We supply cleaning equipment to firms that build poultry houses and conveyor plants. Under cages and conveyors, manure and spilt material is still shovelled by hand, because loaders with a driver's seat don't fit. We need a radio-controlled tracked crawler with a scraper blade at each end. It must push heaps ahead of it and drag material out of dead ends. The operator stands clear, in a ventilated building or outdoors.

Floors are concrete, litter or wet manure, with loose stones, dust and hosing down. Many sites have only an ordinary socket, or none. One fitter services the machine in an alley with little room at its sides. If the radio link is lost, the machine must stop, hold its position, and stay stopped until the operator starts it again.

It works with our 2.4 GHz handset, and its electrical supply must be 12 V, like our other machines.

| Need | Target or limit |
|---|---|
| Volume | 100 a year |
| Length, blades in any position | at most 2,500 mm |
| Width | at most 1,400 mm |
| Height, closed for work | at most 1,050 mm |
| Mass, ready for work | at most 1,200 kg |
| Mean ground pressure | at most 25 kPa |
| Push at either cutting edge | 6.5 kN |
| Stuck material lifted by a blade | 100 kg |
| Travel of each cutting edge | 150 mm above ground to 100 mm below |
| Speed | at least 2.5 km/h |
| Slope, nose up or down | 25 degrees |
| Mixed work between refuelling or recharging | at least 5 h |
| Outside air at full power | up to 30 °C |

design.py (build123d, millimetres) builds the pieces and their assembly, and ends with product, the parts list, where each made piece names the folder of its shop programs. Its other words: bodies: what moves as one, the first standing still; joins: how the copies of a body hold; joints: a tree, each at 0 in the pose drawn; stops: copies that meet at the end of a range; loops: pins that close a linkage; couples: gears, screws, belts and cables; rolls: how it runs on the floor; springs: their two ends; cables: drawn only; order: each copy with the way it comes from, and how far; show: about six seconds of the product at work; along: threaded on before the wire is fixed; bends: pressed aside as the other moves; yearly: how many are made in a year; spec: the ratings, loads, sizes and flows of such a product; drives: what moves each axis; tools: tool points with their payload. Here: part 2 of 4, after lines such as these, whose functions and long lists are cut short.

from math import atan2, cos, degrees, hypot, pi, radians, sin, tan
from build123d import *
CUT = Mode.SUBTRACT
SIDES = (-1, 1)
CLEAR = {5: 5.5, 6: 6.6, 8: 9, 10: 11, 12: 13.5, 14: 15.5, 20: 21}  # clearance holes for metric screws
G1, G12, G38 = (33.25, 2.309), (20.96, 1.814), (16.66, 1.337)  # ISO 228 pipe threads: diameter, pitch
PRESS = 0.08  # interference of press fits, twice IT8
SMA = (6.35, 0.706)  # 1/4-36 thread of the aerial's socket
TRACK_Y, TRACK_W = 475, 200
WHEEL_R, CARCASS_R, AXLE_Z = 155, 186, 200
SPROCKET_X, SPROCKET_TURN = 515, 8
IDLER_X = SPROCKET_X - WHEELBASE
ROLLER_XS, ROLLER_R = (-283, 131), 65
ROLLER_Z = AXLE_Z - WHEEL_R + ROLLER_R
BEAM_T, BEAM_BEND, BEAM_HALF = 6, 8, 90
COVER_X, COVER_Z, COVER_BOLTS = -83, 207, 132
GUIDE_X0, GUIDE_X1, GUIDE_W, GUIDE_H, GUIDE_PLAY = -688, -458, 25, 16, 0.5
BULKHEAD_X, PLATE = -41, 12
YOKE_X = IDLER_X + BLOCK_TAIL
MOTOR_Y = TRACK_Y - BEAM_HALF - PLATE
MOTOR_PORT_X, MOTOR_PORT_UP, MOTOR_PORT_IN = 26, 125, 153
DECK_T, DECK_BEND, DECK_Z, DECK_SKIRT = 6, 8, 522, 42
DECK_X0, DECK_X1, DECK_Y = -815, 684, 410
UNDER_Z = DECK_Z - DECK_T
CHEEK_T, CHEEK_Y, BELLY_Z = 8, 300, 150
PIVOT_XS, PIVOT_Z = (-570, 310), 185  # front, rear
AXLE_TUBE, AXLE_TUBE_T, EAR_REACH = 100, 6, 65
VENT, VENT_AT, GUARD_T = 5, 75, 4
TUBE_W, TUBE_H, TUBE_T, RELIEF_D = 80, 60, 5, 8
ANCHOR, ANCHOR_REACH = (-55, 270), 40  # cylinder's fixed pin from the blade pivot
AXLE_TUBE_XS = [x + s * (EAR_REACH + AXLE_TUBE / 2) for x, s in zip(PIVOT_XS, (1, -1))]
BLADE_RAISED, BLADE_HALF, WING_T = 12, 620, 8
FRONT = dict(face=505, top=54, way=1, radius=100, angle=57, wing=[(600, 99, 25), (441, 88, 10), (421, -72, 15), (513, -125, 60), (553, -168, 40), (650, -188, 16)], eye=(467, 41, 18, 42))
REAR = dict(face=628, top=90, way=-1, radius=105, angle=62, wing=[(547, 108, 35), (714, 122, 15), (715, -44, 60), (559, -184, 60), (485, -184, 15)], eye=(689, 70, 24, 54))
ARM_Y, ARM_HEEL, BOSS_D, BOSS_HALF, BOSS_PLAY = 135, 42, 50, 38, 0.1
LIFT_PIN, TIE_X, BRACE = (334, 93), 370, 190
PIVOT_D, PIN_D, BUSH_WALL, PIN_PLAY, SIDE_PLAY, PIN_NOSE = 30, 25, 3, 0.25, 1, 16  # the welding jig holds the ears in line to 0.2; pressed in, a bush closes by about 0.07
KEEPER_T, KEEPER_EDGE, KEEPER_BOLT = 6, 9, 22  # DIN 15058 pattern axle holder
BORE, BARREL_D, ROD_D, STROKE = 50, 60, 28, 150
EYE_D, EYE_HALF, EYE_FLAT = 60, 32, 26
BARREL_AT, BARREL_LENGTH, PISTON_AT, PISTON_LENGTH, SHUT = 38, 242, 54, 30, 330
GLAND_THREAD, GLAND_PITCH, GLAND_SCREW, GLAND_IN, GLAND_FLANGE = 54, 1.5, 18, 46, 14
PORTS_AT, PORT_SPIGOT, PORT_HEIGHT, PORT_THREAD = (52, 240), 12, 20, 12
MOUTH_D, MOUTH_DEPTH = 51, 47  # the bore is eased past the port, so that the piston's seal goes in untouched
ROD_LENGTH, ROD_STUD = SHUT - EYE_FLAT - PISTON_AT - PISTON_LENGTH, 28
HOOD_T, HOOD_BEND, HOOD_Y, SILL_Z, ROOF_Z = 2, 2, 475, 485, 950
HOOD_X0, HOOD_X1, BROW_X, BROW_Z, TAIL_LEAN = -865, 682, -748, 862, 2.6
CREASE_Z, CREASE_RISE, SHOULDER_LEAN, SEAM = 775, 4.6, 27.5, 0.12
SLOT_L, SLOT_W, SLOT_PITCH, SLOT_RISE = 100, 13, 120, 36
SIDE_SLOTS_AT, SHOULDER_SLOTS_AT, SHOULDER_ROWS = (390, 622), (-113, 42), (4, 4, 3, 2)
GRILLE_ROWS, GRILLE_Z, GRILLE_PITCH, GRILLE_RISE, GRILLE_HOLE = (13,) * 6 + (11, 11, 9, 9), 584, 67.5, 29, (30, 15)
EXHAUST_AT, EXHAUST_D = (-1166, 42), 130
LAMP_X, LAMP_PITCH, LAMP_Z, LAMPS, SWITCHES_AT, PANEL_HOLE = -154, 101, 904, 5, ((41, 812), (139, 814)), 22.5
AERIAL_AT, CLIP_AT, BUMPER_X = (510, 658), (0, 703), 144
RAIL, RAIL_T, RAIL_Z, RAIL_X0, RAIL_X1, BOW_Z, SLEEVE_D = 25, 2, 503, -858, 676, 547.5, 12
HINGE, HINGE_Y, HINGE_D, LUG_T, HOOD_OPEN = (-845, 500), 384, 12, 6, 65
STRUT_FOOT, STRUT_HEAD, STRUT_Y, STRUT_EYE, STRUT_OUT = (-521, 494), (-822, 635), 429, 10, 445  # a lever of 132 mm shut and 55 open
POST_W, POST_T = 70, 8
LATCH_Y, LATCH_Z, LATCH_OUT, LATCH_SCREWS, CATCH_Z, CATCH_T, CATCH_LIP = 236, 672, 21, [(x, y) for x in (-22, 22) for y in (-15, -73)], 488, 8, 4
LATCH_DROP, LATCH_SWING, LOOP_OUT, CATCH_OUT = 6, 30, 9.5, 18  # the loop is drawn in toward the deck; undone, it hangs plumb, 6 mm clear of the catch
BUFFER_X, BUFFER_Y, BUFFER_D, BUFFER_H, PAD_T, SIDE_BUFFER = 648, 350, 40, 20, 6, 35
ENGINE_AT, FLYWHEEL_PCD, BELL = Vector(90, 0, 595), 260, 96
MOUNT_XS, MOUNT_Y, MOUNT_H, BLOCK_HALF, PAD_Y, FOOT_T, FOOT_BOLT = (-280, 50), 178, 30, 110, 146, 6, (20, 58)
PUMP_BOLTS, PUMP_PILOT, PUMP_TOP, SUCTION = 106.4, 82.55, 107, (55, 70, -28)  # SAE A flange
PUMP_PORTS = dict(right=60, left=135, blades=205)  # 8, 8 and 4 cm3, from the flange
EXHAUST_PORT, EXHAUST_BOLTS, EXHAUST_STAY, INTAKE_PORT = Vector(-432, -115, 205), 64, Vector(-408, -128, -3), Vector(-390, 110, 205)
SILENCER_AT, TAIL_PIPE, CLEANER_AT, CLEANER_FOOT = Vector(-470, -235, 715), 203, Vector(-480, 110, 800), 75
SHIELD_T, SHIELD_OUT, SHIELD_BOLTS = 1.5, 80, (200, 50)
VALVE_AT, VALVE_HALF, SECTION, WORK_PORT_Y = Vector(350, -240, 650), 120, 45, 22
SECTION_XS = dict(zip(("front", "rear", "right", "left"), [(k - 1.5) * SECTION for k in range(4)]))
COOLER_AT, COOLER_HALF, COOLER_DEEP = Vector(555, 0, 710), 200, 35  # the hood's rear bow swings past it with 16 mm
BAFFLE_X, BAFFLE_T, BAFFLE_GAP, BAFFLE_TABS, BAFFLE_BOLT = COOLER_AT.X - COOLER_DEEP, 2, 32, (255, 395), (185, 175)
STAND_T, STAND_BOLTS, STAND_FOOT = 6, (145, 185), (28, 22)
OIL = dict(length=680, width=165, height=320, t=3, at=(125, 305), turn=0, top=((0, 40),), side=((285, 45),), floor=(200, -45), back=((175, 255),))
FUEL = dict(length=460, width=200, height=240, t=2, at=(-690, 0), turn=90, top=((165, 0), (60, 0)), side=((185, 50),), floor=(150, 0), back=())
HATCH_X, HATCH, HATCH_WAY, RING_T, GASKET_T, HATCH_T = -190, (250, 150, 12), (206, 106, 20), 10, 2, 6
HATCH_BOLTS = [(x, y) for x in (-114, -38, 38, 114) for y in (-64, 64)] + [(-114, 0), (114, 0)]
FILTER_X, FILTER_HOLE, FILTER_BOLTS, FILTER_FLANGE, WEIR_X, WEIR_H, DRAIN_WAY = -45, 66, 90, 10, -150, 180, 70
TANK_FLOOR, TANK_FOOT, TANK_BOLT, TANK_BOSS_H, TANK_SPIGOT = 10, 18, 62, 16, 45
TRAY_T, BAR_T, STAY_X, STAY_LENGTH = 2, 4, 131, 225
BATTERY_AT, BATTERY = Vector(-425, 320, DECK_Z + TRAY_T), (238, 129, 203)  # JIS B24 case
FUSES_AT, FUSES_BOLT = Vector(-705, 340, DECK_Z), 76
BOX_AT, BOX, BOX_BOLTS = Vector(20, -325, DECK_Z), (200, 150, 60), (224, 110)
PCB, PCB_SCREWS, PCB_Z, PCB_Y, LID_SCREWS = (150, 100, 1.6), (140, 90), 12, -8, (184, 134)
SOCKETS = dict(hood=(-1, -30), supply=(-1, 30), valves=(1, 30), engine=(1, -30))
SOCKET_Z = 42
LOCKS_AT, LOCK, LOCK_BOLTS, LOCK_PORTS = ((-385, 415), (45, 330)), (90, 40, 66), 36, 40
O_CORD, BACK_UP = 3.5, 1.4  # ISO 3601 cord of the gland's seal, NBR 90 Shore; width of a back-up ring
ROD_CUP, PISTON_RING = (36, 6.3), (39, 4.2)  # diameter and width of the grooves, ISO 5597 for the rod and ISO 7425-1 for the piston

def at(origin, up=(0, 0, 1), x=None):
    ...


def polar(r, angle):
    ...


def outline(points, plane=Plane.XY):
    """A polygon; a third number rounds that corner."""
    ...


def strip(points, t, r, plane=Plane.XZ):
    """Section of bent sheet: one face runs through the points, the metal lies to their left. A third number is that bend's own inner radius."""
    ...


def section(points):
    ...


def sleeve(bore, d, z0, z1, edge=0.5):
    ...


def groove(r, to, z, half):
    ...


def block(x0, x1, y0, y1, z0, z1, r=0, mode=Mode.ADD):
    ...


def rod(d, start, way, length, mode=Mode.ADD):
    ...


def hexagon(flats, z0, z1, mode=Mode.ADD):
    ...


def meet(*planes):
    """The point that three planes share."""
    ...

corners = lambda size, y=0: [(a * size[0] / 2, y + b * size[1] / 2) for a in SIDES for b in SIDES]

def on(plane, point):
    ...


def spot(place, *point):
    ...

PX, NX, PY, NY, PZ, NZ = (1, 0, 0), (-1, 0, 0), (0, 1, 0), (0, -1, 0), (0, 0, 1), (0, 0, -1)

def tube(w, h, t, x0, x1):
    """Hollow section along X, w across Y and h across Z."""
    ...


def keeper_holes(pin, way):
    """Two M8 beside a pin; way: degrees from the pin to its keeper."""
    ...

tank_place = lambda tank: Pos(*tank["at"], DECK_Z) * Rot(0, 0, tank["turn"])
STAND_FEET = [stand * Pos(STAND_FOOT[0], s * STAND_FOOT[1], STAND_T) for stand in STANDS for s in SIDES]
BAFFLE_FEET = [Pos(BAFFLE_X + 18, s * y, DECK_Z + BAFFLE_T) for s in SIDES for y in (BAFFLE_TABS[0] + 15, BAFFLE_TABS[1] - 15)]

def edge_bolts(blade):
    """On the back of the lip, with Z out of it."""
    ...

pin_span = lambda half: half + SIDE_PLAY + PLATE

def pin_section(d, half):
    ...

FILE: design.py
def make_pin(d, half):
    with BuildPart() as p:
        revolve(section(pin_section(d, half)), Axis.Z)
        block(KEEPER_EDGE, d, -d, d, pin_span(half), pin_span(half) + KEEPER_T + 0.4, mode=CUT)
        rod(4, (0, 0, 0), PX, d, CUT)  # grease way
    return p.part


def make_keeper():
    with BuildPart() as p:
        block(KEEPER_EDGE + 0.3, KEEPER_BOLT + 12, -KEEPER_BOLT - 12, KEEPER_BOLT + 12, 0, KEEPER_T, 4)
        with Locations(*keeper_holes((0, 0), 0)):
            Hole(CLEAR[8] / 2)
    return p.part


# ---------------------------------------------------------------- blade cylinder
R_BORE, R_GLAND, R_ROD = BORE / 2, GLAND_THREAD / 2, ROD_D / 2
R_MOUTH, O_DEPTH, O_HALF = MOUTH_D / 2, 2.85, 2.4 + BACK_UP / 2  # groove for the 3.5 cord and its back-up ring
BAND_HALF, BAND_T, R_GUIDE = 5, 1.5, R_ROD + 0.12  # grooves for the guide bands; the gland's bore
BARREL = [(R_BORE, 0), (BARREL_D / 2, 0, 1.5), (BARREL_D / 2, BARREL_LENGTH, 0.5), (R_GLAND, BARREL_LENGTH), (R_GLAND, BARREL_LENGTH - GLAND_SCREW - 3), (R_MOUTH, BARREL_LENGTH - GLAND_SCREW - 6),
          (R_MOUTH, BARREL_LENGTH - MOUTH_DEPTH), (R_BORE, BARREL_LENGTH - MOUTH_DEPTH - 3)]
CAP = [(0, EYE_FLAT), (BARREL_D / 2, EYE_FLAT, 1), (BARREL_D / 2, BARREL_AT), (R_BORE - 0.1, BARREL_AT), (R_BORE - 0.1, BARREL_AT + 4, 0.5), (18, BARREL_AT + 4), (18, PISTON_AT, 1), (0, PISTON_AT)]
GLAND_SEAL, ROD_SEAL, ROD_BAND, WIPER, GLAND_RELIEF = -28.5, -8, -24, 6, R_GLAND - 1.2
GLAND = [(R_GUIDE, -GLAND_IN, 1), (20, -GLAND_IN, 1), (20, -36), (R_MOUTH - 0.05, -36, 1), *groove(R_MOUTH - 0.05, R_MOUTH - O_DEPTH, GLAND_SEAL, O_HALF), (R_MOUTH - 0.05, -GLAND_SCREW), (R_GLAND, -GLAND_SCREW, 1), (R_GLAND, -3), (GLAND_RELIEF, -3), (GLAND_RELIEF, 0),
         (BARREL_D / 2, 0), (BARREL_D / 2, GLAND_FLANGE, 1), (18, GLAND_FLANGE, 0.5), (18, GLAND_FLANGE - WIPER), (R_GUIDE, GLAND_FLANGE - WIPER),
         *groove(R_GUIDE, ROD_CUP[0] / 2, ROD_SEAL, ROD_CUP[1] / 2)[::-1], *groove(R_GUIDE, R_ROD + BAND_T, ROD_BAND, BAND_HALF)[::-1]]
PISTON_SEAL, PISTON_BAND, ROD_RELIEF, RELIEF_W, R_STUD_SEAL = 22, 10, 8.3, 5, 10.3  # an O-ring in the rod's relief closes the thread
PISTON = [(10, 0), (R_BORE - 0.15, 0, 1), *groove(R_BORE - 0.15, R_BORE - BAND_T, PISTON_BAND, BAND_HALF), *groove(R_BORE - 0.15, PISTON_RING[0] / 2, PISTON_SEAL, PISTON_RING[1] / 2), (R_BORE - 0.15, PISTON_LENGTH, 1),
          (R_STUD_SEAL, PISTON_LENGTH, 0.5), (R_STUD_SEAL, PISTON_LENGTH - RELIEF_W), (10, PISTON_LENGTH - RELIEF_W)]
ROD = [(0, -ROD_STUD), (10, -ROD_STUD, 1.6), (10, -RELIEF_W), (ROD_RELIEF, -RELIEF_W), (ROD_RELIEF, 0), (R_ROD, 0, 1), (R_ROD, ROD_LENGTH, 2), (0, ROD_LENGTH)]
EYE = sleeve(PIN_D + 2 * BUSH_WALL, EYE_D, -EYE_HALF, EYE_HALF)
PORT = [(3, -4), (PORT_SPIGOT / 2 - 0.1, -4, 0.5), (PORT_SPIGOT / 2 - 0.1, 0), (12.5, 0, 2), (12.5, PORT_HEIGHT, 0.5), (G38[0] / 2, PORT_HEIGHT), (G38[0] / 2, PORT_HEIGHT - PORT_THREAD), (3, PORT_HEIGHT - PORT_THREAD)]
SPANNER_HOLES = 48


def make_barrel():
    with BuildPart() as p:
        revolve(section(BARREL), Axis.Z)
        for z in PORTS_AT:
            rod(PORT_SPIGOT, (0, 0, z - BARREL_AT), PX, BARREL_D, CUT)
    return p.part


def make_cap():
    with BuildPart() as p:
        revolve(section(CAP), Axis.Z)
    return p.part


def make_gland():
    with BuildPart() as p:
        revolve(section(GLAND), Axis.Z)
        with Locations((0, 0, GLAND_FLANGE)), GridLocations(SPANNER_HOLES, 0, 2, 1):
            Hole(2.5, 6)
    return p.part


def make_piston():
    with BuildPart() as p:
        revolve(section(PISTON), Axis.Z)
        rod(6, (0, 0, PISTON_BAND), PX, R_BORE, CUT)  # M6 set screw, on the cap's side of both seals
    return p.part


def make_rod():
    with BuildPart() as p:
        revolve(section(ROD), Axis.Z)
    return p.part


def make_eye():
    with BuildPart() as p:
        revolve(section(EYE), Axis.Z)
        block(EYE_FLAT, EYE_D, -EYE_D, EYE_D, -EYE_HALF, EYE_HALF, mode=CUT)
    return p.part


def make_port():
    with BuildPart() as p:
        revolve(section(PORT), Axis.Z)
    return p.part


def make_lock_valve():
    long, deep, high = LOCK
    with BuildPart() as p:
        Box(long, deep, high)
        chamfer(p.edges(), 1.5)
        for a in SIDES:
            rod(CLEAR[8], (a * LOCK_BOLTS / 2, -deep / 2, 0), PY, deep, CUT)
            for b in SIDES:
                rod(G38[0], (a * long / 2, 0, b * LOCK_PORTS / 2), (-a, 0, 0), 13, CUT)
    return p.part


# ---------------------------------------------------------------- hood: its outer faces, each with Z outward
SILL = Plane((0, 0, SILL_Z), PX, NZ)
ROOF = Plane((0, 0, ROOF_Z), PX, PZ)
NOSE = Plane((HOOD_X0, 0, BROW_Z), PZ, NX)
BROW_WAY = Vector(BROW_X - HOOD_X0, 0, ROOF_Z - BROW_Z).normalized()
BROW = Plane(NOSE.origin, BROW_WAY, BROW_WAY.cross(Vector(PY)))
TAIL_FACE = Plane((HOOD_X1, 0, SILL_Z), PY, Vector(PX).rotate(Axis.Y, TAIL_LEAN))
tail_x = lambda z: HOOD_X1 + (z - SILL_Z) * tan(radians(TAIL_LEAN))
WALL = Plane((tail_x(CREASE_Z), -HOOD_Y, CREASE_Z), Vector(PX).rotate(Axis.Y, -CREASE_RISE), NY)
SHOULDER = Plane(WALL.origin, WALL.x_dir, WALL.z_dir.rotate(Axis((0, 0, 0), WALL.x_dir), -SHOULDER_LEAN))
inside = lambda plane: plane.offset(-HOOD_T - SEAM)
setback = lambda angle: (HOOD_BEND + HOOD_T) * tan(radians(angle / 2))
on_shoulder = lambda x, z: meet(SHOULDER, Plane.YZ.offset(x), Plane.XY.offset(z))
PANEL = [at(on_shoulder(x, z), SHOULDER.z_dir, SHOULDER.x_dir) for x, z in [(LAMP_X + k * LAMP_PITCH, LAMP_Z) for k in range(LAMPS)] + list(SWITCHES_AT)]
LATCHES = [at((tail_x(LATCH_Z), s * LATCH_Y, LATCH_Z), TAIL_FACE.z_dir, PY) for s in SIDES]


def fold(corner, along, across, out, length, angle):
    """The bend that leaves a facet toward across and turns it inward, along a length of its corner."""
    start = corner - across * setback(angle)
    ends = [start, start + along * length, start + along * length - out * HOOD_T, start - out * HOOD_T]
    revolve(Face(Wire.make_polygon(ends)), Axis(start - out * (HOOD_BEND + HOOD_T), out.cross(across)), angle)


def make_hood_side(side):
    back, crease = setback(SHOULDER_LEAN), Plane(WALL.origin, z_dir=WALL.y_dir)
    u0, u1 = on(WALL, meet(WALL, crease, inside(NOSE)))[0], on(WALL, meet(WALL, crease, inside(TAIL_FACE)))[0]
    rim = [inside(plane) for plane in (TAIL_FACE, ROOF, BROW, NOSE)]
    gap = (EXHAUST_D ** 2 / 4 - EXHAUST_AT[1] ** 2) ** 0.5
    spans = [(u0, EXHAUST_AT[0] - gap), (EXHAUST_AT[0] + gap, u1)] if side < 0 else [(u0, u1)]
    with BuildPart() as p:
        with BuildSketch(Plane.XZ.offset(HOOD_Y)):
            corners = [meet(WALL, SILL, rim[3]), meet(WALL, SILL, rim[0]), WALL.from_local_coords((u1, -back)), WALL.from_local_coords((u0, -back))]
            Polygon(*[(c.X, c.Z) for c in corners], align=None)
            with Locations(SIDE_SLOTS_AT), GridLocations(SLOT_PITCH, SLOT_RISE, 4, 6):
                SlotOverall(SLOT_L, SLOT_W, mode=CUT)
            with Locations((BUMPER_X, RAIL_Z), *[CLIP_AT] * (side < 0)):
                Circle(CLEAR[8] / 2, mode=CUT)
            if side < 0:
                with Locations(on(Plane.XZ, WALL.from_local_coords(EXHAUST_AT))):
                    Circle(EXHAUST_D / 2, mode=CUT)
                with Locations(AERIAL_AT):
                    Circle(CLEAR[10] / 2, mode=CUT)
        extrude(amount=-HOOD_T)
        for a, b in spans:
            fold(WALL.from_local_coords((a, 0)), WALL.x_dir, WALL.y_dir, WALL.z_dir, b - a, SHOULDER_LEAN)
        with BuildSketch(SHOULDER):
            tail, top, brow = (on(SHOULDER, meet(SHOULDER, a, b)) for a, b in zip(rim, rim[1:]))
            add(outline([(u0, back), (u1, back), tail, (*top, 4), (*brow, 4)]))
            with Locations(*[(SHOULDER_SLOTS_AT[0] - k * (SLOT_PITCH + 3) + row * 5, SHOULDER_SLOTS_AT[1] + row * (SLOT_RISE - 1)) for row, count in enumerate(SHOULDER_ROWS) for k in range(count)]):
                SlotOverall(SLOT_L, SLOT_W, mode=CUT)
            if side < 0:
                with Locations(EXHAUST_AT):
                    Circle(EXHAUST_D / 2, mode=CUT)
                with Locations(*[on(SHOULDER, place.position) for place in PANEL]):
                    Circle(PANEL_HOLE / 2, mode=CUT)
        extrude(amount=-HOOD_T)
        if side > 0:  # the right side has the slots and the buffer's screw only
            mirror(p.part, about=Plane.XZ, mode=Mode.REPLACE)
    return p.part


def make_hood_roof():
    top_angle = degrees(atan2(BROW_WAY.Z, BROW_WAY.X))
    top_back, brow_back = setback(top_angle), setback(90 - top_angle)
    tail, top, brow = meet(SHOULDER, inside(ROOF), TAIL_FACE), meet(SHOULDER, inside(ROOF), inside(BROW)), meet(SHOULDER, inside(BROW), inside(NOSE))
    slope = hypot(BROW_X - HOOD_X0, ROOF_Z - BROW_Z)
    pair = lambda points: points + [(x, -y) for x, y in points[::-1]]
    with BuildPart() as p:
        extrude(outline(pair([(tail.X, tail.Y), (BROW_X + top_back, top.Y)]), ROOF), HOOD_T, dir=NZ)
        fold(Vector(BROW_X, top.Y, ROOF_Z), Vector(PY), Vector(NX), ROOF.z_dir, -2 * top.Y, top_angle)
        extrude(outline(pair([(slope - top_back, top.Y), (brow_back, brow.Y)]), BROW), HOOD_T, dir=-BROW.z_dir)
        fold(Vector(HOOD_X0, brow.Y, BROW_Z), Vector(PY), -BROW_WAY, BROW.z_dir, -2 * brow.Y, 90 - top_angle)
        extrude(outline(pair([(-brow_back, brow.Y), (meet(WALL, SHOULDER, NOSE).Z - BROW_Z, -HOOD_Y), (SILL_Z - BROW_Z, -HOOD_Y)]), NOSE), HOOD_T, dir=PX)
    return p.part


def make_hood_tail():
    up = lambda z: on(TAIL_FACE, (tail_x(z), 0, z))[1]
    notch = (-DECK_Y - 4, up(DECK_Z + 4))
    half = [(*notch, 3), (notch[0], 0), (-HOOD_Y, 0), on(TAIL_FACE, WALL.origin), on(TAIL_FACE, meet(SHOULDER, inside(ROOF), TAIL_FACE))]
    with BuildPart() as p:
        with BuildSketch(TAIL_FACE):
            add(outline(half + [(-q[0], *q[1:]) for q in half[::-1]]))
            with Locations(*[((k - (count - 1) / 2) * GRILLE_PITCH, up(GRILLE_Z) + row * GRILLE_RISE) for row, count in enumerate(GRILLE_ROWS) for k in range(count)]):
                SlotOverall(*GRILLE_HOLE, mode=CUT)
            with Locations(*[(s * LATCH_Y + x, up(LATCH_Z) + y) for s in SIDES for x, y in LATCH_SCREWS]):
                Circle(3.2, mode=CUT)  # M5 clinch nuts
        extrude(amount=-HOOD_T)
    return p.part


def make_hood_rail():
    with BuildPart() as p:
        add(tube(RAIL, RAIL, RAIL_T, RAIL_X0, RAIL_X1))
        with Locations(at((BUMPER_X, 0, 0), PY)):
            Hole(SLEEVE_D / 2)
    return p.part


def make_rail_sleeve():
    """Keeps the buffer's screw from crushing the rail."""
    with BuildPart() as p:
        rod(SLEEVE_D, (0, 0, 0), PX, RAIL)
        rod(CLEAR[8], (0, 0, 0), PX, RAIL, CUT)
    return p.part


def make_strut_post():
    """Stands on the rail in the corner of the nose, round the end of the bow."""
    nose, foot, over = HOOD_X0 + HOOD_T - STRUT_HEAD[0], RAIL_Z + RAIL / 2 - STRUT_HEAD[1], BOW_Z + RAIL / 2 - STRUT_HEAD[1]
    with BuildPart() as p:
        extrude(outline([(nose + RAIL, foot), (nose + RAIL + POST_W, foot), (20, 18, 15), (nose, 12), (nose, over), (nose + RAIL, over)]), POST_T / 2, both=True)
        Hole(HINGE_D / 2 + 0.1)
    return p.part


def make_buffer_pad():
    with BuildPart() as p:
        block(-BUFFER_D / 2 - 4, HOOD_X1 - HOOD_T - BUFFER_X, -BUFFER_D / 2 - 6, BUFFER_D / 2 + 6, 0, PAD_T, 5)
    return p.part


def make_hood_bow():
    with BuildPart() as p:
        add(tube(RAIL, RAIL, RAIL_T, HOOD_T - HOOD_Y, HOOD_Y - HOOD_T))
        rod(VENT, (VENT_AT, 0, -RAIL / 2), PZ, RAIL_T, CUT)
    return p.part


def make_hood_lug():
    wall, top = HOOD_X0 + HOOD_T - HINGE[0], BOW_Z - RAIL / 2 - HINGE[1]
    with BuildPart() as p:
        extrude(outline([(wall, -14), (14, -14, 13), (14, 10, 10), (5, top), (wall, top)]), LUG_T / 2, both=True)
        Hole(HINGE_D / 2 + 0.1)
    return p.part


HINGE_GRIP, CLIP_D, CLIP_GROOVE = 2 * LUG_T + 1, 10, 1.3  # groove for a DIN 6799 clip
HINGE_PIN = [(0, -4), (9, -4, 0.8), (9, 0), (HINGE_D / 2 - 0.03, 0), *groove(HINGE_D / 2 - 0.03, CLIP_D / 2, HINGE_GRIP + CLIP_GROOVE / 2, CLIP_GROOVE / 2), (HINGE_D / 2 - 0.03, HINGE_GRIP + 5, 0.8), (0, HINGE_GRIP + 5)]
FOOT_STUD, HEAD_STUD = STRUT_Y - STRUT_EYE / 2 - DECK_Y, HOOD_Y - HOOD_T - POST_T - STRUT_Y - STRUT_EYE / 2
STUD_THREAD = 12
journal = lambda reach: [(10, 0, 0.5), (10, reach - 0.2), (5.95, reach - 0.2), *groove(5.95, CLIP_D / 2, reach + STRUT_EYE + 0.2 + CLIP_GROOVE / 2, CLIP_GROOVE / 2), (5.95, reach + STRUT_EYE + 4.5, 0.8), (0, reach + STRUT_EYE + 4.5)]
FOOT_SECTION = journal(FOOT_STUD) + [(0, STUD_THREAD), (4, STUD_THREAD), (4, 0)]
HEAD_SECTION = journal(HEAD_STUD) + [(0, 1 - POST_T), (HINGE_D / 2, 1 - POST_T, 0.5), (HINGE_D / 2, 0)]
STRUT_LENGTH = hypot(STRUT_HEAD[0] - STRUT_FOOT[0], STRUT_HEAD[1] - STRUT_FOOT[1])


def make_hinge_pin():
    with BuildPart() as p:
        revolve(section(HINGE_PIN), Axis.Z)
    return p.part


def make_foot_stud():
    with BuildPart() as p:
        revolve(section(FOOT_SECTION), Axis.Z)
    return p.part


def make_head_stud():
    with BuildPart() as p:
        revolve(section(HEAD_SECTION), Axis.Z)
    return p.part


STRUT_TUBE, STRUT_ROD = 240, 230


def make_strut_tube():
    with BuildPart() as p:
        rod(22, (0, 0, 18), PZ, STRUT_TUBE - 18)
        rod(10.1, (0, 0, 30), PZ, STRUT_TUBE, CUT)
        block(-STRUT_EYE / 2, STRUT_EYE / 2, -7, 7, 0, 20)
        rod(22, (-STRUT_EYE / 2, 0, 0), PX, STRUT_EYE)
        rod(12, (-STRUT_EYE, 0, 0), PX, 2 * STRUT_EYE, CUT)
    return p.part


def make_strut_rod():
    with BuildPart() as p:
        rod(10, (0, 0, 0), NZ, STRUT_ROD)
        rod(22, (-STRUT_EYE / 2, 0, 0), PX, STRUT_EYE)
        rod(12, (-STRUT_EYE, 0, 0), PX, 2 * STRUT_EYE, CUT)
    return p.part


def make_latch_base():
    with BuildPart() as p:
        block(-15, 15, -100, 12, 0, 6, 3)
        for s in SIDES:
            block(s * 13 - 2.5, s * 13 + 2.5, -13, 10, 0, LATCH_OUT + 7)
            block(s * 13 - 2.5, s * 13 + 2.5, -100, -84, 0, LATCH_OUT + 5)
        block(-4, 4, 10, 32, 0, 8, 2)  # safety catch
        with BuildSketch(Plane.YZ), Locations((-LATCH_DROP / 2, LATCH_OUT)):
            SlotCenterToCenter(LATCH_DROP, 6.1)
        extrude(amount=16, both=True, mode=CUT)
        for x, y in LATCH_SCREWS:
            block(x - 8, x + 8, y - 7, y + 7, 0, 3, 2)
            rod(CLEAR[5], (x, y, 0), PZ, 3, CUT)
    return p.part


LOOP_WAY = Vector(DECK_X1 + LOOP_OUT, -LATCH_Y, CATCH_Z) - spot(LATCHES[0], 0, 0, LATCH_OUT)
LOOP_LEAN = LOOP_WAY.get_angle(Vector(NZ))


def make_latch_hook():
    bar = -LOOP_WAY.length - 3 * tan(radians(LOOP_LEAN))
    with BuildPart() as p:
        block(-10.3, 10.3, -98, 0, -6, 6)
        rod(12, (-10.3, 0, 0), PX, 20.6)
        rod(6, (-15.5, 0, 0), PX, 31)
        rod(9, (0, -90, 0), NY, -bar - 116)
        block(-10, 10, bar - 5, bar + 30, -3, 3, 6)
        block(-5, 5, bar, bar + 23, -3, 3, 1.5, CUT)
    return p.part


def make_buffer(d, high, stud):
    """Rubber on an M6 stud (stud > 0), or with an M8 nut let into its foot."""
    with BuildPart() as p:
        revolve(section([(0, 0), (d / 2, 0), (d / 2, high, 2), (0, high)]), Axis.Z)
        rod(6 if stud else 8, (0, 0, 0), NZ if stud else PZ, stud or 10, Mode.ADD if stud else CUT)
    return p.part


def make_bezel():
    with BuildPart() as p:
        revolve(section([(0, -45), (10, -45), (10, -16), (11, -16), (11, 0), (23, 0), (23, 6), (21, 8), (21, 24, 3), (15, 24), (15, 16), (0, 16)]), Axis.Z)
    return p.part


def make_lens(key=False):
    with BuildPart() as p:
        revolve(section([(0, 16), (15, 16), (15, 23), (9, 27), (0, 28)]), Axis.Z)
        if key:
            block(-1.5, 1.5, -22, 10, 24, 46, 1)
    return p.part


def make_panel_nut(d, flats):
    with BuildPart() as p:
        hexagon(flats, 0, 5)
        Hole(d / 2)
    return p.part


def make_aerial():
    with BuildPart() as p:
        revolve(section([(0, -12), (5, -12), (5, 0), (16, 0), (16, 6, 2), (10, 8), (10, 26, 2), (0, 26)]), Axis.Z)
        rod(13, (0, -24, 17), PY, 48)
        rod(13, (-28, 0, 17), PX, 50)
    return p.part


# ---------------------------------------------------------------- power pack
FLYWHEEL_BOLTS = [polar(FLYWHEEL_PCD / 2, 60 * k) for k in range(6)]
FOOT_Z = DECK_Z + MOUNT_H + FOOT_BOLT[1] - ENGINE_AT.Z
ENGINE_TAPS = [(8, (0, y, z), NX, 18) for y, z in FLYWHEEL_BOLTS] + [(8, EXHAUST_PORT + (0, s * EXHAUST_BOLTS / 2, 0), PX, 14) for s in SIDES] + [(8, EXHAUST_STAY, PX, 14)]
ENGINE_TAPS += [(10, (x + a * FOOT_BOLT[0] - ENGINE_AT.X, s * PAD_Y, FOOT_Z), (0, -s, 0), 20) for s in SIDES for x in MOUNT_XS for a in SIDES]
COUPLING_HUB, COUPLING_GAP = 35, 20  # size 28/38: D65, 90 long
HUB_STARTS = (-3, COUPLING_HUB + COUPLING_GAP - 3)
WATER_OUT, WATER_IN, FUEL_IN, LEAK_OFF = Vector(-50, -40, 235), Vector(-215, 165, 70), Vector(-385, 178, 75), Vector(-365, 72, 295)
ENGINE_PLUG, STARTER_POST, SOLENOID_POST, GLOW_POST, EARTH_POST = Vector(-160, -170, 118), Vector(-245, 150, 150), Vector(-245, 176, 150), Vector(-297, 72, 285), Vector(-432, 85, 110)


def make_engine():
    """Exhaust on the left, fuel on the right."""
    with BuildPart() as p:
        block(-420, -78, -BLOCK_HALF, BLOCK_HALF, -90, 150, 12)  # crankcase
        block(-400, -100, -95, 95, -225, -90, 30)  # sump
        block(-420, -85, -85, 85, 150, 265, 12)  # head
        block(-400, -105, -58, 58, 265, 315, 25)  # rocker cover
        rod(42, (-350, 0, 315), PZ, 18)
        for k in range(3):
            rod(18, (-340 + 85 * k, LEAK_OFF.Y, 265), PZ, 40)  # injectors
        rod(7, LEAK_OFF, PX, 22)
        rod(8, GLOW_POST, NZ, 22)
        rod(280, (0, 0, 0), NX, 80)  # flywheel housing
        for x in MOUNT_XS:  # pads for the feet
            block(x - ENGINE_AT.X - 38, x - ENGINE_AT.X + 38, -PAD_Y, PAD_Y, FOOT_Z - 28, FOOT_Z + 20)
        rod(200, (0, 0, 0), NX, 8, CUT)
        rod(30, (-8, 0, 0), PX, 40)  # stub shaft
        block(2, 30, -4, 4, 10, 18)  # DIN 6885 key
        rod(120, (-420, 0, 0), NX, 30)  # crank and water pump pulleys
        rod(90, (-420, 0, 150), NX, 30)
        block(-425, -120, -138, -85, 182, 228, 10)  # exhaust manifold
        block(EXHAUST_PORT.X, EXHAUST_PORT.X + 14, EXHAUST_PORT.Y - 44, EXHAUST_PORT.Y + 44, 180, 230)
        block(-360, -120, 85, 134, 180, 230, 12)  # inlet manifold
        rod(45, INTAKE_PORT, PX, 40)
        rod(76, STARTER_POST + (12, 0, 0), PX, 160)  # starter
        block(-130, -60, 60, 170, 100, 175, 10)
        rod(12, STARTER_POST, PX, 14)
        rod(6, SOLENOID_POST, PX, 14)
        rod(115, (-410, -152, 105), PX, 100)  # alternator
        block(-385, -275, 100, 160, 45, 125, 10)  # injection pump
        rod(34, (-375, 133, 125), PZ, 45)  # fuel solenoid
        rod(38, (-298, 160, 100), PY, 44)  # throttle actuator, on the governor
        rod(44, (-350, 160, FUEL_IN.Z), PY, 32)  # lift pump
        rod(10, FUEL_IN, PX, 25)
        rod(64, (-395, 205, 110), PZ, 85)  # fuel filter, on its bracket
        block(-405, -385, 100, 205, 135, 145)
        block(-185, -135, -140, -100, 95, 140, 5)  # the engine harness's socket
        rod(24, ENGINE_PLUG, PY, 32)
        rod(70, (-255, -100, 0), NY, 85)  # oil filter
        rod(30, WATER_OUT, NX, 40)
        rod(30, WATER_IN, NX, 45)
        rod(30, (WATER_IN.X - 35, 100, WATER_IN.Z), PY, 75)
        rod(12, EARTH_POST, PX, 14)
        for size, start, way, depth in ENGINE_TAPS:
            rod(size, start, way, depth, CUT)
    return p.part


def make_bell():
    with BuildPart() as p:
        revolve(section([(44, -5), (99.9, -5, 1), (99.9, 0), (140, 0), (140, 10), (64, 10), (64, BELL), (PUMP_PILOT / 2, BELL), (PUMP_PILOT / 2, BELL - 12), (44, BELL - 12)]), Axis.Z)
        with Locations(*FLYWHEEL_BOLTS):
            Hole(CLEAR[8] / 2)
        for s in SIDES:
            rod(10, (s * PUMP_BOLTS / 2, 0, BELL), NZ, 20, CUT)
        rod(20, (0, 0, HUB_STARTS[1] + COUPLING_HUB - 15), PY, 70, CUT)  # way to the set screw of the pump's hub
    return p.part


def make_coupling():
    with BuildPart() as p:
        rod(65, (0, 0, HUB_STARTS[0] + COUPLING_HUB), PZ, COUPLING_GAP)  # jaws and spider
        for z, bore, key, top in zip(HUB_STARTS, (30, 19.05), (8, 4.76), (18.3, 11.8)):
            revolve(section(sleeve(bore, 65, z, z + COUPLING_HUB, 1)), Axis.Z)
            block(-key / 2, key / 2, 0, top, z, z + COUPLING_HUB, mode=CUT)
            rod(4, (0, 32.5, z + COUPLING_HUB - 15), NY, 5, CUT)  # set screw's socket
    return p.part


def make_pump():
    with BuildPart() as p:
        with BuildSketch(Plane.YZ):
            SlotOverall(132, 96)
            with GridLocations(PUMP_BOLTS, 0, 2, 1):
                Circle(CLEAR[10] / 2, mode=CUT)
        extrude(amount=14)
        rod(PUMP_PILOT - 0.05, (0, 0, 0), NX, 6)
        rod(19.05, (0, 0, 0), NX, 32)
        block(-30, -10, -2.38, 2.38, 6, 11.5)  # SAE A shaft key
        for x0, x1 in ((14, 98), (100, 172), (174, 236)):
            block(x0, x1, -42, 42, -52, 52, 6)
        block(14, 230, -38, 38, -48, 48)
        for x in PUMP_PORTS.values():
            rod(24, (x, 0, PUMP_TOP), NZ, PUMP_TOP - 50)
        rod(36, SUCTION, NY, 30)
    return p.part


def make_silencer():
    port, stay = (ENGINE_AT + point - SILENCER_AT for point in (EXHAUST_PORT, EXHAUST_STAY))
    root, knee = Vector(25, -25, -30), stay + (-10, -36, 0)
    with BuildPart() as p:
        rod(130, (0, -150, 0), PY, 310)
        fillet(p.edges().filter_by(GeomType.CIRCLE), 12)
        rod(42, (0, -150, 0), NY, TAIL_PIPE - 150)  # ends just short of the hood's rail, which swings past it
        rod(36, (0, -120, 0), NY, TAIL_PIPE, CUT)
        rod(38, port, NX, port.X)
        rod(38, (0, port.Y, 0), PZ, port.Z)
        with Locations((0, port.Y, port.Z)):
            Sphere(21)
        block(port.X - 8, port.X, port.Y - 44, port.Y + 44, port.Z - 25, port.Z + 25)
        rod(18, root, knee - root, (knee - root).length)  # stay, with its foot
        block(stay.X - 8, stay.X, stay.Y - 52, stay.Y + 12, stay.Z - 14, stay.Z + 14)
        for hole in [port + (0, s * EXHAUST_BOLTS / 2, 0) for s in SIDES] + [stay]:
            rod(CLEAR[8], hole, NX, 8, CUT)
        for y, z in corners(SHIELD_BOLTS):
            rod(14, (-SHIELD_OUT, y, z), PX, 30)
            rod(6, (-SHIELD_OUT, y, z), PX, 12, CUT)
    return p.part


def make_heat_shield():
    """Stands 15 mm off the silencer, between it and the fuel tank and the looms."""
    with BuildPart() as p:
        extrude(strip([(40, -SHIELD_OUT), (-SHIELD_OUT, -SHIELD_OUT), (-SHIELD_OUT, SHIELD_OUT), (-35, SHIELD_OUT)], SHIELD_T, 2, Plane.XZ.offset(155)), 335, dir=PY)
        for y, z in corners(SHIELD_BOLTS):
            rod(CLEAR[6], (-SHIELD_OUT, y, z), NX, SHIELD_T, CUT)
    return p.part


CLEANER_DROP = 75

def make_air_cleaner():
    with BuildPart() as p:
        rod(124, (0, -115, 0), PY, 230)
        rod(134, (0, 80, 0), PY, 45)
        fillet(p.edges().filter_by(GeomType.CIRCLE).sort_by(Axis.Y)[-1], 10)
        rod(45, (0, 0, 0), PX, 90)
        rod(45, (0, 55, 0), NX, 85)  # inlet, on the side away from the silencer
        block(-22, 22, -36, 36, -CLEANER_DROP, -45, 5)
        for s in SIDES:
            rod(8, (0, s * STAND_FOOT[1], -CLEANER_DROP), PZ, 14, CUT)
    return p.part


def make_cleaner_stand():
    high = CLEANER_AT.Z - CLEANER_DROP - DECK_Z - FOOT_T
    with BuildPart() as p:
        extrude(strip([(-CLEANER_FOOT - 14, 0), (-32, 0), (-32, high), (22, high)], FOOT_T, 8), 36, both=True)
        for x, size in ((-CLEANER_FOOT, 6), (0, 8)):
            with Locations((x, 0)), GridLocations(0, 2 * STAND_FOOT[1], 1, 2):
                Hole(CLEAR[size] / 2, 2 * high)
    return p.part


def make_mount():
    with BuildPart() as p:
        revolve(section([(0, -28), (5, -28), (5, 0), (25, 0), (25, 3), (22, 10), (22, MOUNT_H - 10), (25, MOUNT_H - 3), (25, MOUNT_H), (5, MOUNT_H), (5, MOUNT_H - 12), (0, MOUNT_H - 12)]), Axis.Z)
    return p.part


def make_engine_foot():
    back = PAD_Y - MOUNT_Y
    with BuildPart() as p:
        extrude(strip([(back, FOOT_BOLT[1] + 18), (back, 0), (24, 0)], FOOT_T, 8), 36, both=True)
        Hole(CLEAR[10] / 2)
        for s in SIDES:
            rod(CLEAR[10], (back, s * FOOT_BOLT[0], FOOT_BOLT[1]), PX, FOOT_T, CUT)
    return p.part


def make_stand():
    with BuildPart() as p:
        extrude(strip([(0, STAND_BOLTS[1] + 15), (0, 0), (STAND_FOOT[0] + 17, 0)], STAND_T, 8), 35, both=True)
        with Locations((STAND_FOOT[0], 0)), GridLocations(0, 2 * STAND_FOOT[1], 1, 2):
            Hole(CLEAR[6] / 2)
        for z in STAND_BOLTS:
            rod(CLEAR[8], (0, 0, z), PX, STAND_T, CUT)
    return p.part


COIL_PLUG_Y, COIL_PLUG_Z, VALVE_H, VALVE_TOP, VALVE_UNDER = 88, 108, 100, 155, -60
INLETS = dict(blades=(-SECTION, 11), right=(SECTION, 11), left=(2 * SECTION + 8, 11))  # the blades' inlet feeds two sections
TANK_PORT = Vector(-105, 36, 125)
JUNCTION_BOLTS, JUNCTION_YS, JUNCTION_TOP, JUNCTION_PLUG = [(s * 105, -41) for s in SIDES], (-38, -14), 38, Vector(-112, -18, 13)


def make_valve_bank():
    """The ports are drawn with their adaptors and hose ends."""
    with BuildPart() as p:
        block(-VALVE_HALF + 5, VALVE_HALF - 5, -46, 46, 4, VALVE_H - 4)
        for s in SIDES:
            block(s * 105.5 - 14.5, s * 105.5 + 14.5, -50, 50, 0, VALVE_H, 3)
            for z in STAND_BOLTS:
                rod(8, (s * VALVE_HALF, 0, DECK_Z + z - VALVE_AT.Z), (-s, 0, 0), 14, CUT)
        for x in SECTION_XS.values():
            block(x - 21.5, x + 21.5, -50, 50, 0, VALVE_H, 3)
            for s in SIDES:
                rod(40, (x, s * 50, 50), (0, s, 0), 72)  # coil
                block(x - 14, x + 14, s * COIL_PLUG_Y - 14, s * COIL_PLUG_Y + 14, 60, COIL_PLUG_Z, 3)  # DIN 43650 plug
                rod(22, (x, s * WORK_PORT_Y, 0), NZ, -VALVE_UNDER)
        for x, y, z in [(*inlet, VALVE_TOP) for inlet in INLETS.values()] + [TANK_PORT]:
            rod(24, (x, y, z), NZ, z - VALVE_H + 6)
        for x, y in JUNCTION_BOLTS:
            rod(6, (x, y, VALVE_H), NZ, 10, CUT)
    return p.part


def make_junction_box():
    with BuildPart() as p:
        block(-114, 114, -49, -30, 0, 4, 4)
        block(-84, 84, -49, -3, 0, 22, 4)
        rod(16, JUNCTION_PLUG, PX, 30)
        for x in SECTION_XS.values():
            for y in JUNCTION_YS:
                rod(14, (x, y, JUNCTION_TOP), NZ, 18)  # M12 plug
        with Locations(*JUNCTION_BOLTS):
            Hole(CLEAR[6] / 2)
    return p.part


SHROUD, SHROUD_T, FAN_RING, FAN_BORE, FAN_MOTOR, GUARD_WIRE, GUARD_PITCH = (374, 330, 20), 2, 320, 310, 130, 2, 10  # the shroud covers all the fins
SHROUD_X, FAN_X, STUB_X, GUARD_X, FAN_END = -55, -75, -90, -98, -115  # from the middle of the core
COOLER_PORTS = dict(water_in=Vector(STUB_X, -115, 150), water_out=Vector(STUB_X, 178, -90), oil_in=Vector(STUB_X, -180, 135), oil_out=Vector(STUB_X, 178, 150))
FAN_PLUG = Vector(FAN_END - 14, -50, 0)


def make_cooler():
    with BuildPart() as p:
        block(-COOLER_DEEP, COOLER_DEEP, -COOLER_HALF, COOLER_HALF, -180, 182, 3)
        with Locations((COOLER_DEEP, 0, 0)), GridLocations(0, 16, 1, 23):
            Box(10, 8, 300, mode=CUT)  # fins
        with BuildSketch(Plane.YZ.offset(SHROUD_X)):
            RectangleRounded(*SHROUD)
        extrude(amount=-SHROUD_X - COOLER_DEEP)
        with BuildSketch(Plane.YZ.offset(SHROUD_X + SHROUD_T)):
            RectangleRounded(*SHROUD)
            offset(amount=-SHROUD_T)
        extrude(amount=-SHROUD_X - SHROUD_T - COOLER_DEEP, mode=CUT)
        rod(FAN_RING, (GUARD_X, 0, 0), PX, SHROUD_X - GUARD_X)
        rod(FAN_BORE, (GUARD_X, 0, 0), PX, SHROUD_X + SHROUD_T - GUARD_X, CUT)
        with BuildSketch(Plane.YZ.offset(GUARD_X)):  # finger guard; its spokes carry the motor
            for r in range(FAN_BORE // 2 - GUARD_PITCH, FAN_MOTOR // 2, -GUARD_PITCH):
                Circle(r + GUARD_WIRE / 2)
                Circle(r - GUARD_WIRE / 2, mode=CUT)
            with PolarLocations(0, 3):
                Rectangle(FAN_BORE + GUARD_WIRE, 3 * GUARD_WIRE)
        extrude(amount=2 * GUARD_WIRE)
        rod(FAN_MOTOR, (FAN_END, 0, 0), PX, SHROUD_X - FAN_END)
        with Locations(at((FAN_X, 0, 0), NX)), PolarLocations(100, 7), Locations(Rot(25, 0, 0)):
            Box(100, 56, 3)  # fan blades
        rod(22, FAN_PLUG, PX, FAN_END - FAN_PLUG.X)
        rod(40, (0, 0, 182), PZ, 16)  # filler cap
        for name, port in COOLER_PORTS.items():
            rod(30 if "water" in name else 26, port, PX, -STUB_X - COOLER_DEEP)
        for s in SIDES:
            rod(6, (-COOLER_DEEP, s * BAFFLE_BOLT[0], BAFFLE_BOLT[1]), PX, 11, CUT)
            for z in STAND_BOLTS:
                rod(8, (0, s * COOLER_HALF, DECK_Z + z - COOLER_AT.Z), (0, -s, 0), 14, CUT)
    return p.part


def hood_section(gap, x, lower=()):
    """The inside of the hood at the baffle, less a gap all round; lower: further corners of its right half."""
    wall, shoulder, roof = (face.offset(-HOOD_T - gap) for face in (WALL, SHOULDER, ROOF))
    crease, top = (meet(shoulder, face, Plane.YZ.offset(BAFFLE_X)) for face in (wall, roof))
    half = [*lower, (-crease.Y, DECK_Z + 6), (-crease.Y, crease.Z, 10), (-top.Y, top.Z, 10)]
    return outline(half + [(-q[0], *q[1:]) for q in half[::-1]], Plane.YZ.offset(x))


def make_cooler_baffle():
    """Parts the hood at the cooler's face, so that the fan's air leaves by the grille and the last slots, and can't come round again."""
    (near, far), edge, low = BAFFLE_TABS, COOLER_HALF - 3, DECK_Z + 6
    with BuildPart() as p:
        extrude(strip([(BAFFLE_X - BAFFLE_T, ROOF_Z), (BAFFLE_X - BAFFLE_T, DECK_Z), (BAFFLE_X + 30, DECK_Z)], BAFFLE_T, BAFFLE_T), HOOD_Y, both=True)
        legs = [(edge, COOLER_AT.Z + BAFFLE_BOLT[1] - 8, 4), (edge, low), (near, low), (near, DECK_Z - 1), (far, DECK_Z - 1), (far, low)]
        extrude(hood_section(BAFFLE_GAP, BAFFLE_X, legs), 40, both=True, mode=Mode.INTERSECT)
        for foot in BAFFLE_FEET:
            rod(CLEAR[6], foot.position, NZ, BAFFLE_T, CUT)
        for s in SIDES:
            rod(CLEAR[6], (BAFFLE_X, s * BAFFLE_BOLT[0], COOLER_AT.Z + BAFFLE_BOLT[1]), NX, BAFFLE_T, CUT)
    return p.part


def make_baffle_seal():
    """A rubber channel that grips the baffle's edge, with a lip that lies on the hood."""
    with BuildPart() as p:
        extrude(hood_section(BAFFLE_GAP - 3, BAFFLE_X - BAFFLE_T - 2), BAFFLE_T + 4.5, dir=PX)
        extrude(hood_section(0, BAFFLE_X), 2.5, dir=PX)
        extrude(hood_section(BAFFLE_GAP, BAFFLE_X - BAFFLE_T / 2), BAFFLE_T / 2 - 0.6, both=True, mode=CUT)  # its jaws stand closer than the sheet is thick
        extrude(hood_section(BAFFLE_GAP + 10, BAFFLE_X), 10, both=True, mode=CUT)
    return p.part


def make_tank_shell(tank):
    """Floor and one side, folded as one."""
    half, top, t = tank["width"] / 2, tank["height"] - tank["t"], tank["t"]
    with BuildPart() as p:
        extrude(strip([(-half, top), (-half, TANK_FLOOR), (half - t, TANK_FLOOR)], t, t, Plane.YZ), tank["length"] / 2, both=True)
        for x, z in tank["side"]:
            rod(TANK_SPIGOT + 0.4, (x, -half, z), PY, t, CUT)
        rod(TANK_SPIGOT + 0.4, (*tank["floor"], TANK_FLOOR), PZ, t, CUT)
    return p.part


def make_tank_top(tank):
    """Top and the other side."""
    half, top, t = tank["width"] / 2, tank["height"], tank["t"]
    with BuildPart() as p:
        extrude(strip([(half, TANK_FLOOR - 4), (half, top), (-half - 4, top)], t, t, Plane.YZ), tank["length"] / 2, both=True)
        for x, y in tank["top"]:
            rod(TANK_SPIGOT + 0.4, (x, y, top), NZ, t, CUT)
        for x, z in tank["back"]:
            rod(TANK_SPIGOT + 0.4, (x, half, z), NY, t, CUT)
        if tank is OIL:
            with BuildSketch(Plane.XY.offset(top)), Locations((HATCH_X, 0)):
                RectangleRounded(*HATCH_WAY)
            extrude(amount=-t, mode=CUT)
    return p.part


def make_weir():
    """Its lower corners are open, so that both rooms drain."""
    half = OIL["width"] / 2 - OIL["t"]
    with BuildPart() as p:
        extrude(outline([(15 - half, 0), (half - 15, 0), (half - 0.5, 15), (half - 0.5, WEIR_H), (-half, WEIR_H), (-half, 15)], Plane.YZ), OIL["t"] / 2, both=True)
    return p.part


def hatch_frame(t, hole):
    with BuildPart() as p:
        with BuildSketch():
            RectangleRounded(*HATCH)
            RectangleRounded(*HATCH_WAY, mode=CUT)
            with Locations(*HATCH_BOLTS):
                Circle(hole / 2, mode=CUT)
        extrude(amount=t)
    return p.part


def make_hatch_ring():
    return hatch_frame(RING_T, 6)  # M6


def make_hatch_gasket():
    return hatch_frame(GASKET_T, CLEAR[6])


def make_hatch_cover():
    with BuildPart() as p:
        with BuildSketch():
            RectangleRounded(*HATCH)
            with Locations(*HATCH_BOLTS):
                Circle(CLEAR[6] / 2, mode=CUT)
            with Locations((FILTER_X, 0)):
                Circle(FILTER_HOLE / 2, mode=CUT)
                with GridLocations(0, FILTER_BOLTS, 1, 2):
                    Circle(4, mode=CUT)  # M8
        extrude(amount=HATCH_T)
    return p.part


FILTER_PORT = Vector(60, 0, 27)


def make_return_filter():
    with BuildPart() as p:
        revolve(section([(0, -270), (14, -270), (14, -140), (31, -140, 6), (31, 0), (32, 0), (32, 52, 4), (0, 52)]), Axis.Z)  # dip tube, bowl and head
        with BuildSketch():
            SlotOverall(FILTER_BOLTS + 22, 80, rotation=90)
            with GridLocations(0, FILTER_BOLTS, 1, 2):
                Circle(CLEAR[8] / 2, mode=CUT)
        extrude(amount=FILTER_FLANGE)
        hexagon(24, 52, 60)
        rod(26, FILTER_PORT, NX, 40)
    return p.part


def make_tank_end(tank):
    with BuildPart() as p:
        extrude(strip([(0, tank["height"] + 4), (0, 0), (TANK_FOOT + 14, 0)], tank["t"], tank["t"]), tank["width"] / 2 + 4, both=True)
        with Locations((TANK_FOOT, 0)), GridLocations(0, 2 * TANK_BOLT, 1, 2):
            Hole(CLEAR[6] / 2)
    return p.part


TANK_BOSS = [(G1[0] / 2, -3), (TANK_SPIGOT / 2, -3, 0.5), (TANK_SPIGOT / 2, 0), (27.5, 0), (27.5, TANK_BOSS_H, 1), (G1[0] / 2, TANK_BOSS_H)]


def make_tank_boss():
    with BuildPart() as p:
        revolve(section(TANK_BOSS), Axis.Z)
    return p.part


def make_tank_fitting(d, high, dip=0, spout=0, spout_d=0):
    """What screws into a G1 boss: a head, what dips into the tank, and a hose stub along X."""
    with BuildPart() as p:
        revolve(section([(0, -15), (G1[0] / 2, -15), (G1[0] / 2, 0), (d / 2, 0), (d / 2, high, 3), (0, high)]), Axis.Z)
        if dip:
            rod(28, (0, 0, -15), NZ, dip)
        if spout:
            rod(spout_d, (0, 0, high / 2), PX, spout)
    return p.part


SUCTION_TAIL = Vector(55, 0, 22)


def make_suction_cock():
    with BuildPart() as p:
        add(make_tank_fitting(42, 2 * SUCTION_TAIL.Z, 100, SUCTION_TAIL.X, 34))
        rod(12, (0, 0, 44), PZ, 8)
        block(-55, 9, -9, 9, 52, 56, 4)  # lever
    return p.part


def make_tank_plug(window=0):
    with BuildPart() as p:
        rod(G1[0], (0, 0, 0), NZ, 15)
        rod(42, (0, 0, 0), PZ, 3)
        hexagon(36, 3, 12)
        if window:
            rod(window, (0, 0, 12), NZ, 2, CUT)
    return p.part


POSTS = [Vector(s * 90, -42, BATTERY[2] + 24) for s in SIDES]


def make_battery():
    long, wide, high = BATTERY
    with BuildPart() as p:
        block(-long / 2, long / 2, -wide / 2, wide / 2, 0, high, 6)
        chamfer(p.edges().group_by(Axis.Z)[-1] + p.edges().group_by(Axis.Z)[0], 3)
        for post in POSTS:
            rod(18, post, NZ, 24)
    return p.part


def make_battery_bar():
    with BuildPart() as p:
        block(-STAY_X - 12, STAY_X + 12, -15, 15, 0, BAR_T, 6)
        with GridLocations(2 * STAY_X, 0, 2, 1):
            Hole(CLEAR[6] / 2)
    return p.part


def make_battery_tray():
    x, y, relief = BATTERY[0] / 2 + TRAY_T + 0.5, BATTERY[1] / 2 + TRAY_T + 0.5, 2 * TRAY_T + 3
    pan = lambda half, plane: strip([(-half, 24), (-half, -TRAY_T), (half, -TRAY_T), (half, 24)], TRAY_T, TRAY_T, plane)
    with BuildPart() as p:
        extrude(pan(x, Plane.XZ), y - relief, both=True)
        extrude(pan(y, Plane.YZ), x - relief, both=True)
    return p.part


FUSE_BOX = (124, 100, 56)
FUSE_POSTS = {name: Vector(50 - 20 * k, -34, FUSE_BOX[2] + 16) for k, name in enumerate(("battery", "starter", "solenoid", "glow", "return", "sender"))}
FUSE_GLANDS = dict(supply=Vector(FUSE_BOX[0] / 2 + 14, -20, 30), fan=Vector(FUSE_BOX[0] / 2 + 14, -34, 12))
RELAY, RELAY_SEAT, RELAY_XS = (28, 28, 32), 6, (-42, -8)  # ISO 7588 plug-in relays


def make_fuse_box():
    long, wide, high = FUSE_BOX
    with BuildPart() as p:
        block(-FUSES_BOLT - 9, FUSES_BOLT + 9, -12, 12, 0, 4, 5)
        block(-long / 2, long / 2, -wide / 2, wide / 2, 0, high, 8)
        rod(36, (36, 16, high), PZ, 14)
        block(31, 41, -8, 40, high + 14, high + 32, 3)  # isolator key
        for post in FUSE_POSTS.values():
            rod(14, post, NZ, 16)
        for gland in FUSE_GLANDS.values():
            rod(16, gland, NX, 20)
        for x in RELAY_XS:
            a, b = ((size - PRESS) / 2 for size in RELAY[:2])
            block(x - a, x + a, 16 - b, 16 + b, high - RELAY_SEAT, high, 2, CUT)
        with GridLocations(2 * FUSES_BOLT, 0, 2, 1):
            Hole(CLEAR[6] / 2)
    return p.part


def make_relay():
    with BuildPart() as p:
        block(-RELAY[0] / 2, RELAY[0] / 2, -RELAY[1] / 2, RELAY[1] / 2, 0, RELAY[2], 2)
    return p.part


def make_control_box():
    long, wide, high = BOX
    with BuildPart() as p:
        block(-long / 2, long / 2, -wide / 2, wide / 2, 0, high, 8)
        block(4 - long / 2, long / 2 - 4, 4 - wide / 2, wide / 2 - 4, 3, high, 4, CUT)
        for x, y in corners(BOX_BOLTS):
            block(x - 13, x + 13, y - 10, y + 10, 0, 4, 4)
            rod(CLEAR[6], (x, y, 0), PZ, 4, CUT)
        for size, shift, d, top in ((LID_SCREWS, 0, 4, high), (PCB_SCREWS, PCB_Y, 3, PCB_Z)):
            for x, y in corners(size, shift):
                rod(3 * d - 2, (x, y, 2), PZ, top - 2)
                rod(d, (x, y, top), NZ, 3 * d - 1, CUT)
        for end, y in SOCKETS.values():
            rod(20, (end * long / 2, y, SOCKET_Z), (-end, 0, 0), 4, CUT)
        rod(SMA[0], (-long / 2, 0, SOCKET_Z), PX, 4, CUT)
    return p.part


def make_control_lid():
    with BuildPart() as p:
        block(-BOX[0] / 2, BOX[0] / 2, -BOX[1] / 2, BOX[1] / 2, 0, 4, 8)
        with Locations(*corners(LID_SCREWS)):
            Hole(2.25)
    return p.part


def make_socket():
    with BuildPart() as p:
        revolve(section([(0, -9), (10, -9), (10, 0), (11, 0), (11, 12), (13, 12), (13, 28, 1), (9, 30), (9, 40), (0, 40)]), Axis.Z)
        hexagon(24, 0, 5)
    return p.part


def make_coax_socket():
    with BuildPart() as p:
        revolve(section([(0, -9), (SMA[0] / 2, -9), (SMA[0] / 2, 12), (2.5, 12), (2.5, 22), (0, 22)]), Axis.Z)
        hexagon(11, 0, 3)
        hexagon(8, 6, 12)
    return p.part


def make_driver_board():
    with BuildPart() as p:
        with BuildSketch():
            Rectangle(*PCB[:2])
            with Locations(*corners(PCB_SCREWS)):
                Circle(1.6, mode=CUT)
        extrude(amount=PCB[2])
    return p.part


def make_receiver():
    with BuildPart() as p:
        block(-24, 24, -11, 11, 0, 15, 2)
    return p.part


# ---------------------------------------------------------------- places
across = lambda x, y, z, s: at((x, y, z), (0, s, 0), (-s, 0, 0))  # Z outward along Y, Y up
BEAMS = [Pos(0, s * TRACK_Y, 0) for s in SIDES]
MOTORS = [across(SPROCKET_X, s * MOTOR_Y, AXLE_Z, s) for s in SIDES]
SHAFTS = [motor * Rot(0, 0, -s * SPROCKET_TURN) for motor, s in zip(MOTORS, SIDES)]
MOTOR_PORTS = [Pos(SPROCKET_X + a * MOTOR_PORT_X, s * (MOTOR_Y - MOTOR_PORT_IN), AXLE_Z + MOTOR_PORT_UP) for s in SIDES for a in SIDES]
ROLLERS = [(x, s * TRACK_Y, ROLLER_Z) for s in SIDES for x in ROLLER_XS]
IDLERS = [(IDLER_X, s * TRACK_Y, AXLE_Z) for s in SIDES]
ROLLER_ENDS, IDLER_ENDS = ([across(*centre, s) for centre in wheels for s in SIDES] for wheels in (ROLLERS, IDLERS))
YOKES = [at((YOKE_X, s * TRACK_Y, AXLE_Z), PX, PY) for s in SIDES]
BULKHEADS = [at((x, s * TRACK_Y, AXLE_Z), PX, PY) for x in (BULKHEAD_X, AXLE_TUBE_XS[1] + AXLE_TUBE / 2 - PLATE) for s in SIDES]
FORK_TIES = [at((GUIDE_X1, s * TRACK_Y, AXLE_Z), PX, way) for s in SIDES for way in (PY, NY)]  # upper, lower
RAMS = [at((BULKHEAD_X, s * TRACK_Y, AXLE_Z), PX, (0, s, 0)) for s in SIDES]
COVERS = [across(COVER_X, s * (TRACK_Y + BEAM_HALF), COVER_Z, s) for s in SIDES]

ENDS = [Pos(x, 0, PIVOT_Z) * Rot(0, 0, turn) for x, turn in zip(PIVOT_XS, (180, 0))]
BLADES = [end * Rot(0, -BLADE_RAISED, 0) for end in ENDS]
ANCHORS = [end * Pos(ANCHOR[0], 0, ANCHOR[1]) for end in ENDS]
TOP_TUBES = [end * Pos(ANCHOR[0] - ANCHOR_REACH - TUBE_W / 2, 0, UNDER_Z - TUBE_H / 2 - PIVOT_Z) * Rot(0, 0, 90) for end in ENDS]
TUBE_RELIEFS = [on(Plane(TOP_TUBES[1]), foot.position) for foot in STAND_FEET[:2]]
EDGE_NUTS = [place * bolt for place, blade in zip(BLADES, (FRONT, REAR)) for bolt in edge_bolts(blade)]
LIFT_PINS = [blade * Pos(LIFT_PIN[0], 0, LIFT_PIN[1]) for blade in BLADES]
CYLINDERS = [at(a.position, b.position - a.position, NY) for a, b in zip(ANCHORS, LIFT_PINS)]
OPEN = (LIFT_PINS[1].position - ANCHORS[1].position).length - SHUT  # how far the rods stand out
PISTONS = [cylinder * Pos(0, 0, PISTON_AT + OPEN) for cylinder in CYLINDERS]
GLANDS = [cylinder * Pos(0, 0, BARREL_AT + BARREL_LENGTH) for cylinder in CYLINDERS]
EYES = [cylinder * at((0, 0, z), PX, way) for cylinder in CYLINDERS for z, way in ((0, PZ), (SHUT + OPEN, NZ))]
CYLINDER_PORTS = [cylinder * at((BARREL_D / 2, 0, z), PX, PZ) for cylinder in CYLINDERS for z in PORTS_AT]
PIVOT_PINS = [end * at((0, s * ARM_Y, 0), (0, -s, 0), NX) for end in ENDS for s in SIDES]
CYLINDER_PINS = [place * at((0, 0, 0), (0, s, 0), way) for anchor, pin, s in zip(ANCHORS, LIFT_PINS, (1, -1)) for place, way in ((anchor, NX), (pin, PX))]
KEEPERS = [pin * Pos(0, 0, pin_span(BOSS_HALF)) for pin in PIVOT_PINS] + [pin * Pos(0, 0, pin_span(EYE_HALF)) for pin in CYLINDER_PINS]
LOCKS = [Pos(x, -CHEEK_Y + s * (CHEEK_T + LOCK[1]) / 2, z) for (x, z), s in zip(LOCKS_AT, SIDES)]
LOCK_ENDS = [lock * at((a * LOCK[0] / 2, 0, b * LOCK_PORTS / 2), (a, 0, 0), PY) for lock in LOCKS for a in SIDES for b in SIDES]
HOSE_END_L, MOTOR_END_L = 46, 58

BELL_AT = at(ENGINE_AT, PX, PY)
PUMP_AT = ENGINE_AT + (BELL, 0, 0)
tank_bosses = lambda tank: [tank_place(tank) * place for place in [Pos(x, y, tank["height"]) for x, y in tank["top"]] + [at((x, tank["width"] / 2, z), PY, PX) for x, z in tank["back"]]
                            + [at((x, -tank["width"] / 2, z), NY, NX) for x, z in tank["side"]] + [at((*tank["floor"], TANK_FLOOR), NZ, PX)]]
TANK_BOSSES = tank_bosses(OIL) + tank_bosses(FUEL)
OIL_FILLER, SIGHT_GLASS, SUCTION_COCK, OIL_DRAIN, FUEL_FILLER, SENDER, FUEL_TAP, FUEL_DRAIN = (boss * Pos(0, 0, TANK_BOSS_H) for boss in TANK_BOSSES)
SENDER *= Rot(0, 0, -90)
HATCH_AT = tank_place(OIL) * Pos(HATCH_X, 0, OIL["height"])
HATCH_TOP = HATCH_AT * Pos(0, 0, RING_T + GASKET_T + HATCH_T)
FILTER_AT = HATCH_TOP * Pos(FILTER_X, 0, 0)
JUNCTION_AT = VALVE_AT + (0, 0, VALVE_H)
RELAYS = [Pos(FUSES_AT) * Pos(x, 16, FUSE_BOX[2] - RELAY_SEAT) for x in RELAY_XS]
SOCKET_PLACES = [Pos(BOX_AT) * at((end * BOX[0] / 2, y, SOCKET_Z), (end, 0, 0)) for end, y in SOCKETS.values()]
COAX_AT = Pos(BOX_AT) * at((-BOX[0] / 2, 0, SOCKET_Z), NX)
PCB_AT, RECEIVER_AT = BOX_AT + (0, PCB_Y, PCB_Z), BOX_AT + (0, 58, 3)

STRUTS = [at((STRUT_HEAD[0], s * STRUT_Y, STRUT_HEAD[1]), (STRUT_FOOT[0] - STRUT_HEAD[0], 0, STRUT_FOOT[1] - STRUT_HEAD[1]), PY) for s in SIDES]  # rod downward
FOOT_STUDS = [across(STRUT_FOOT[0], s * DECK_Y, STRUT_FOOT[1], s) for s in SIDES]
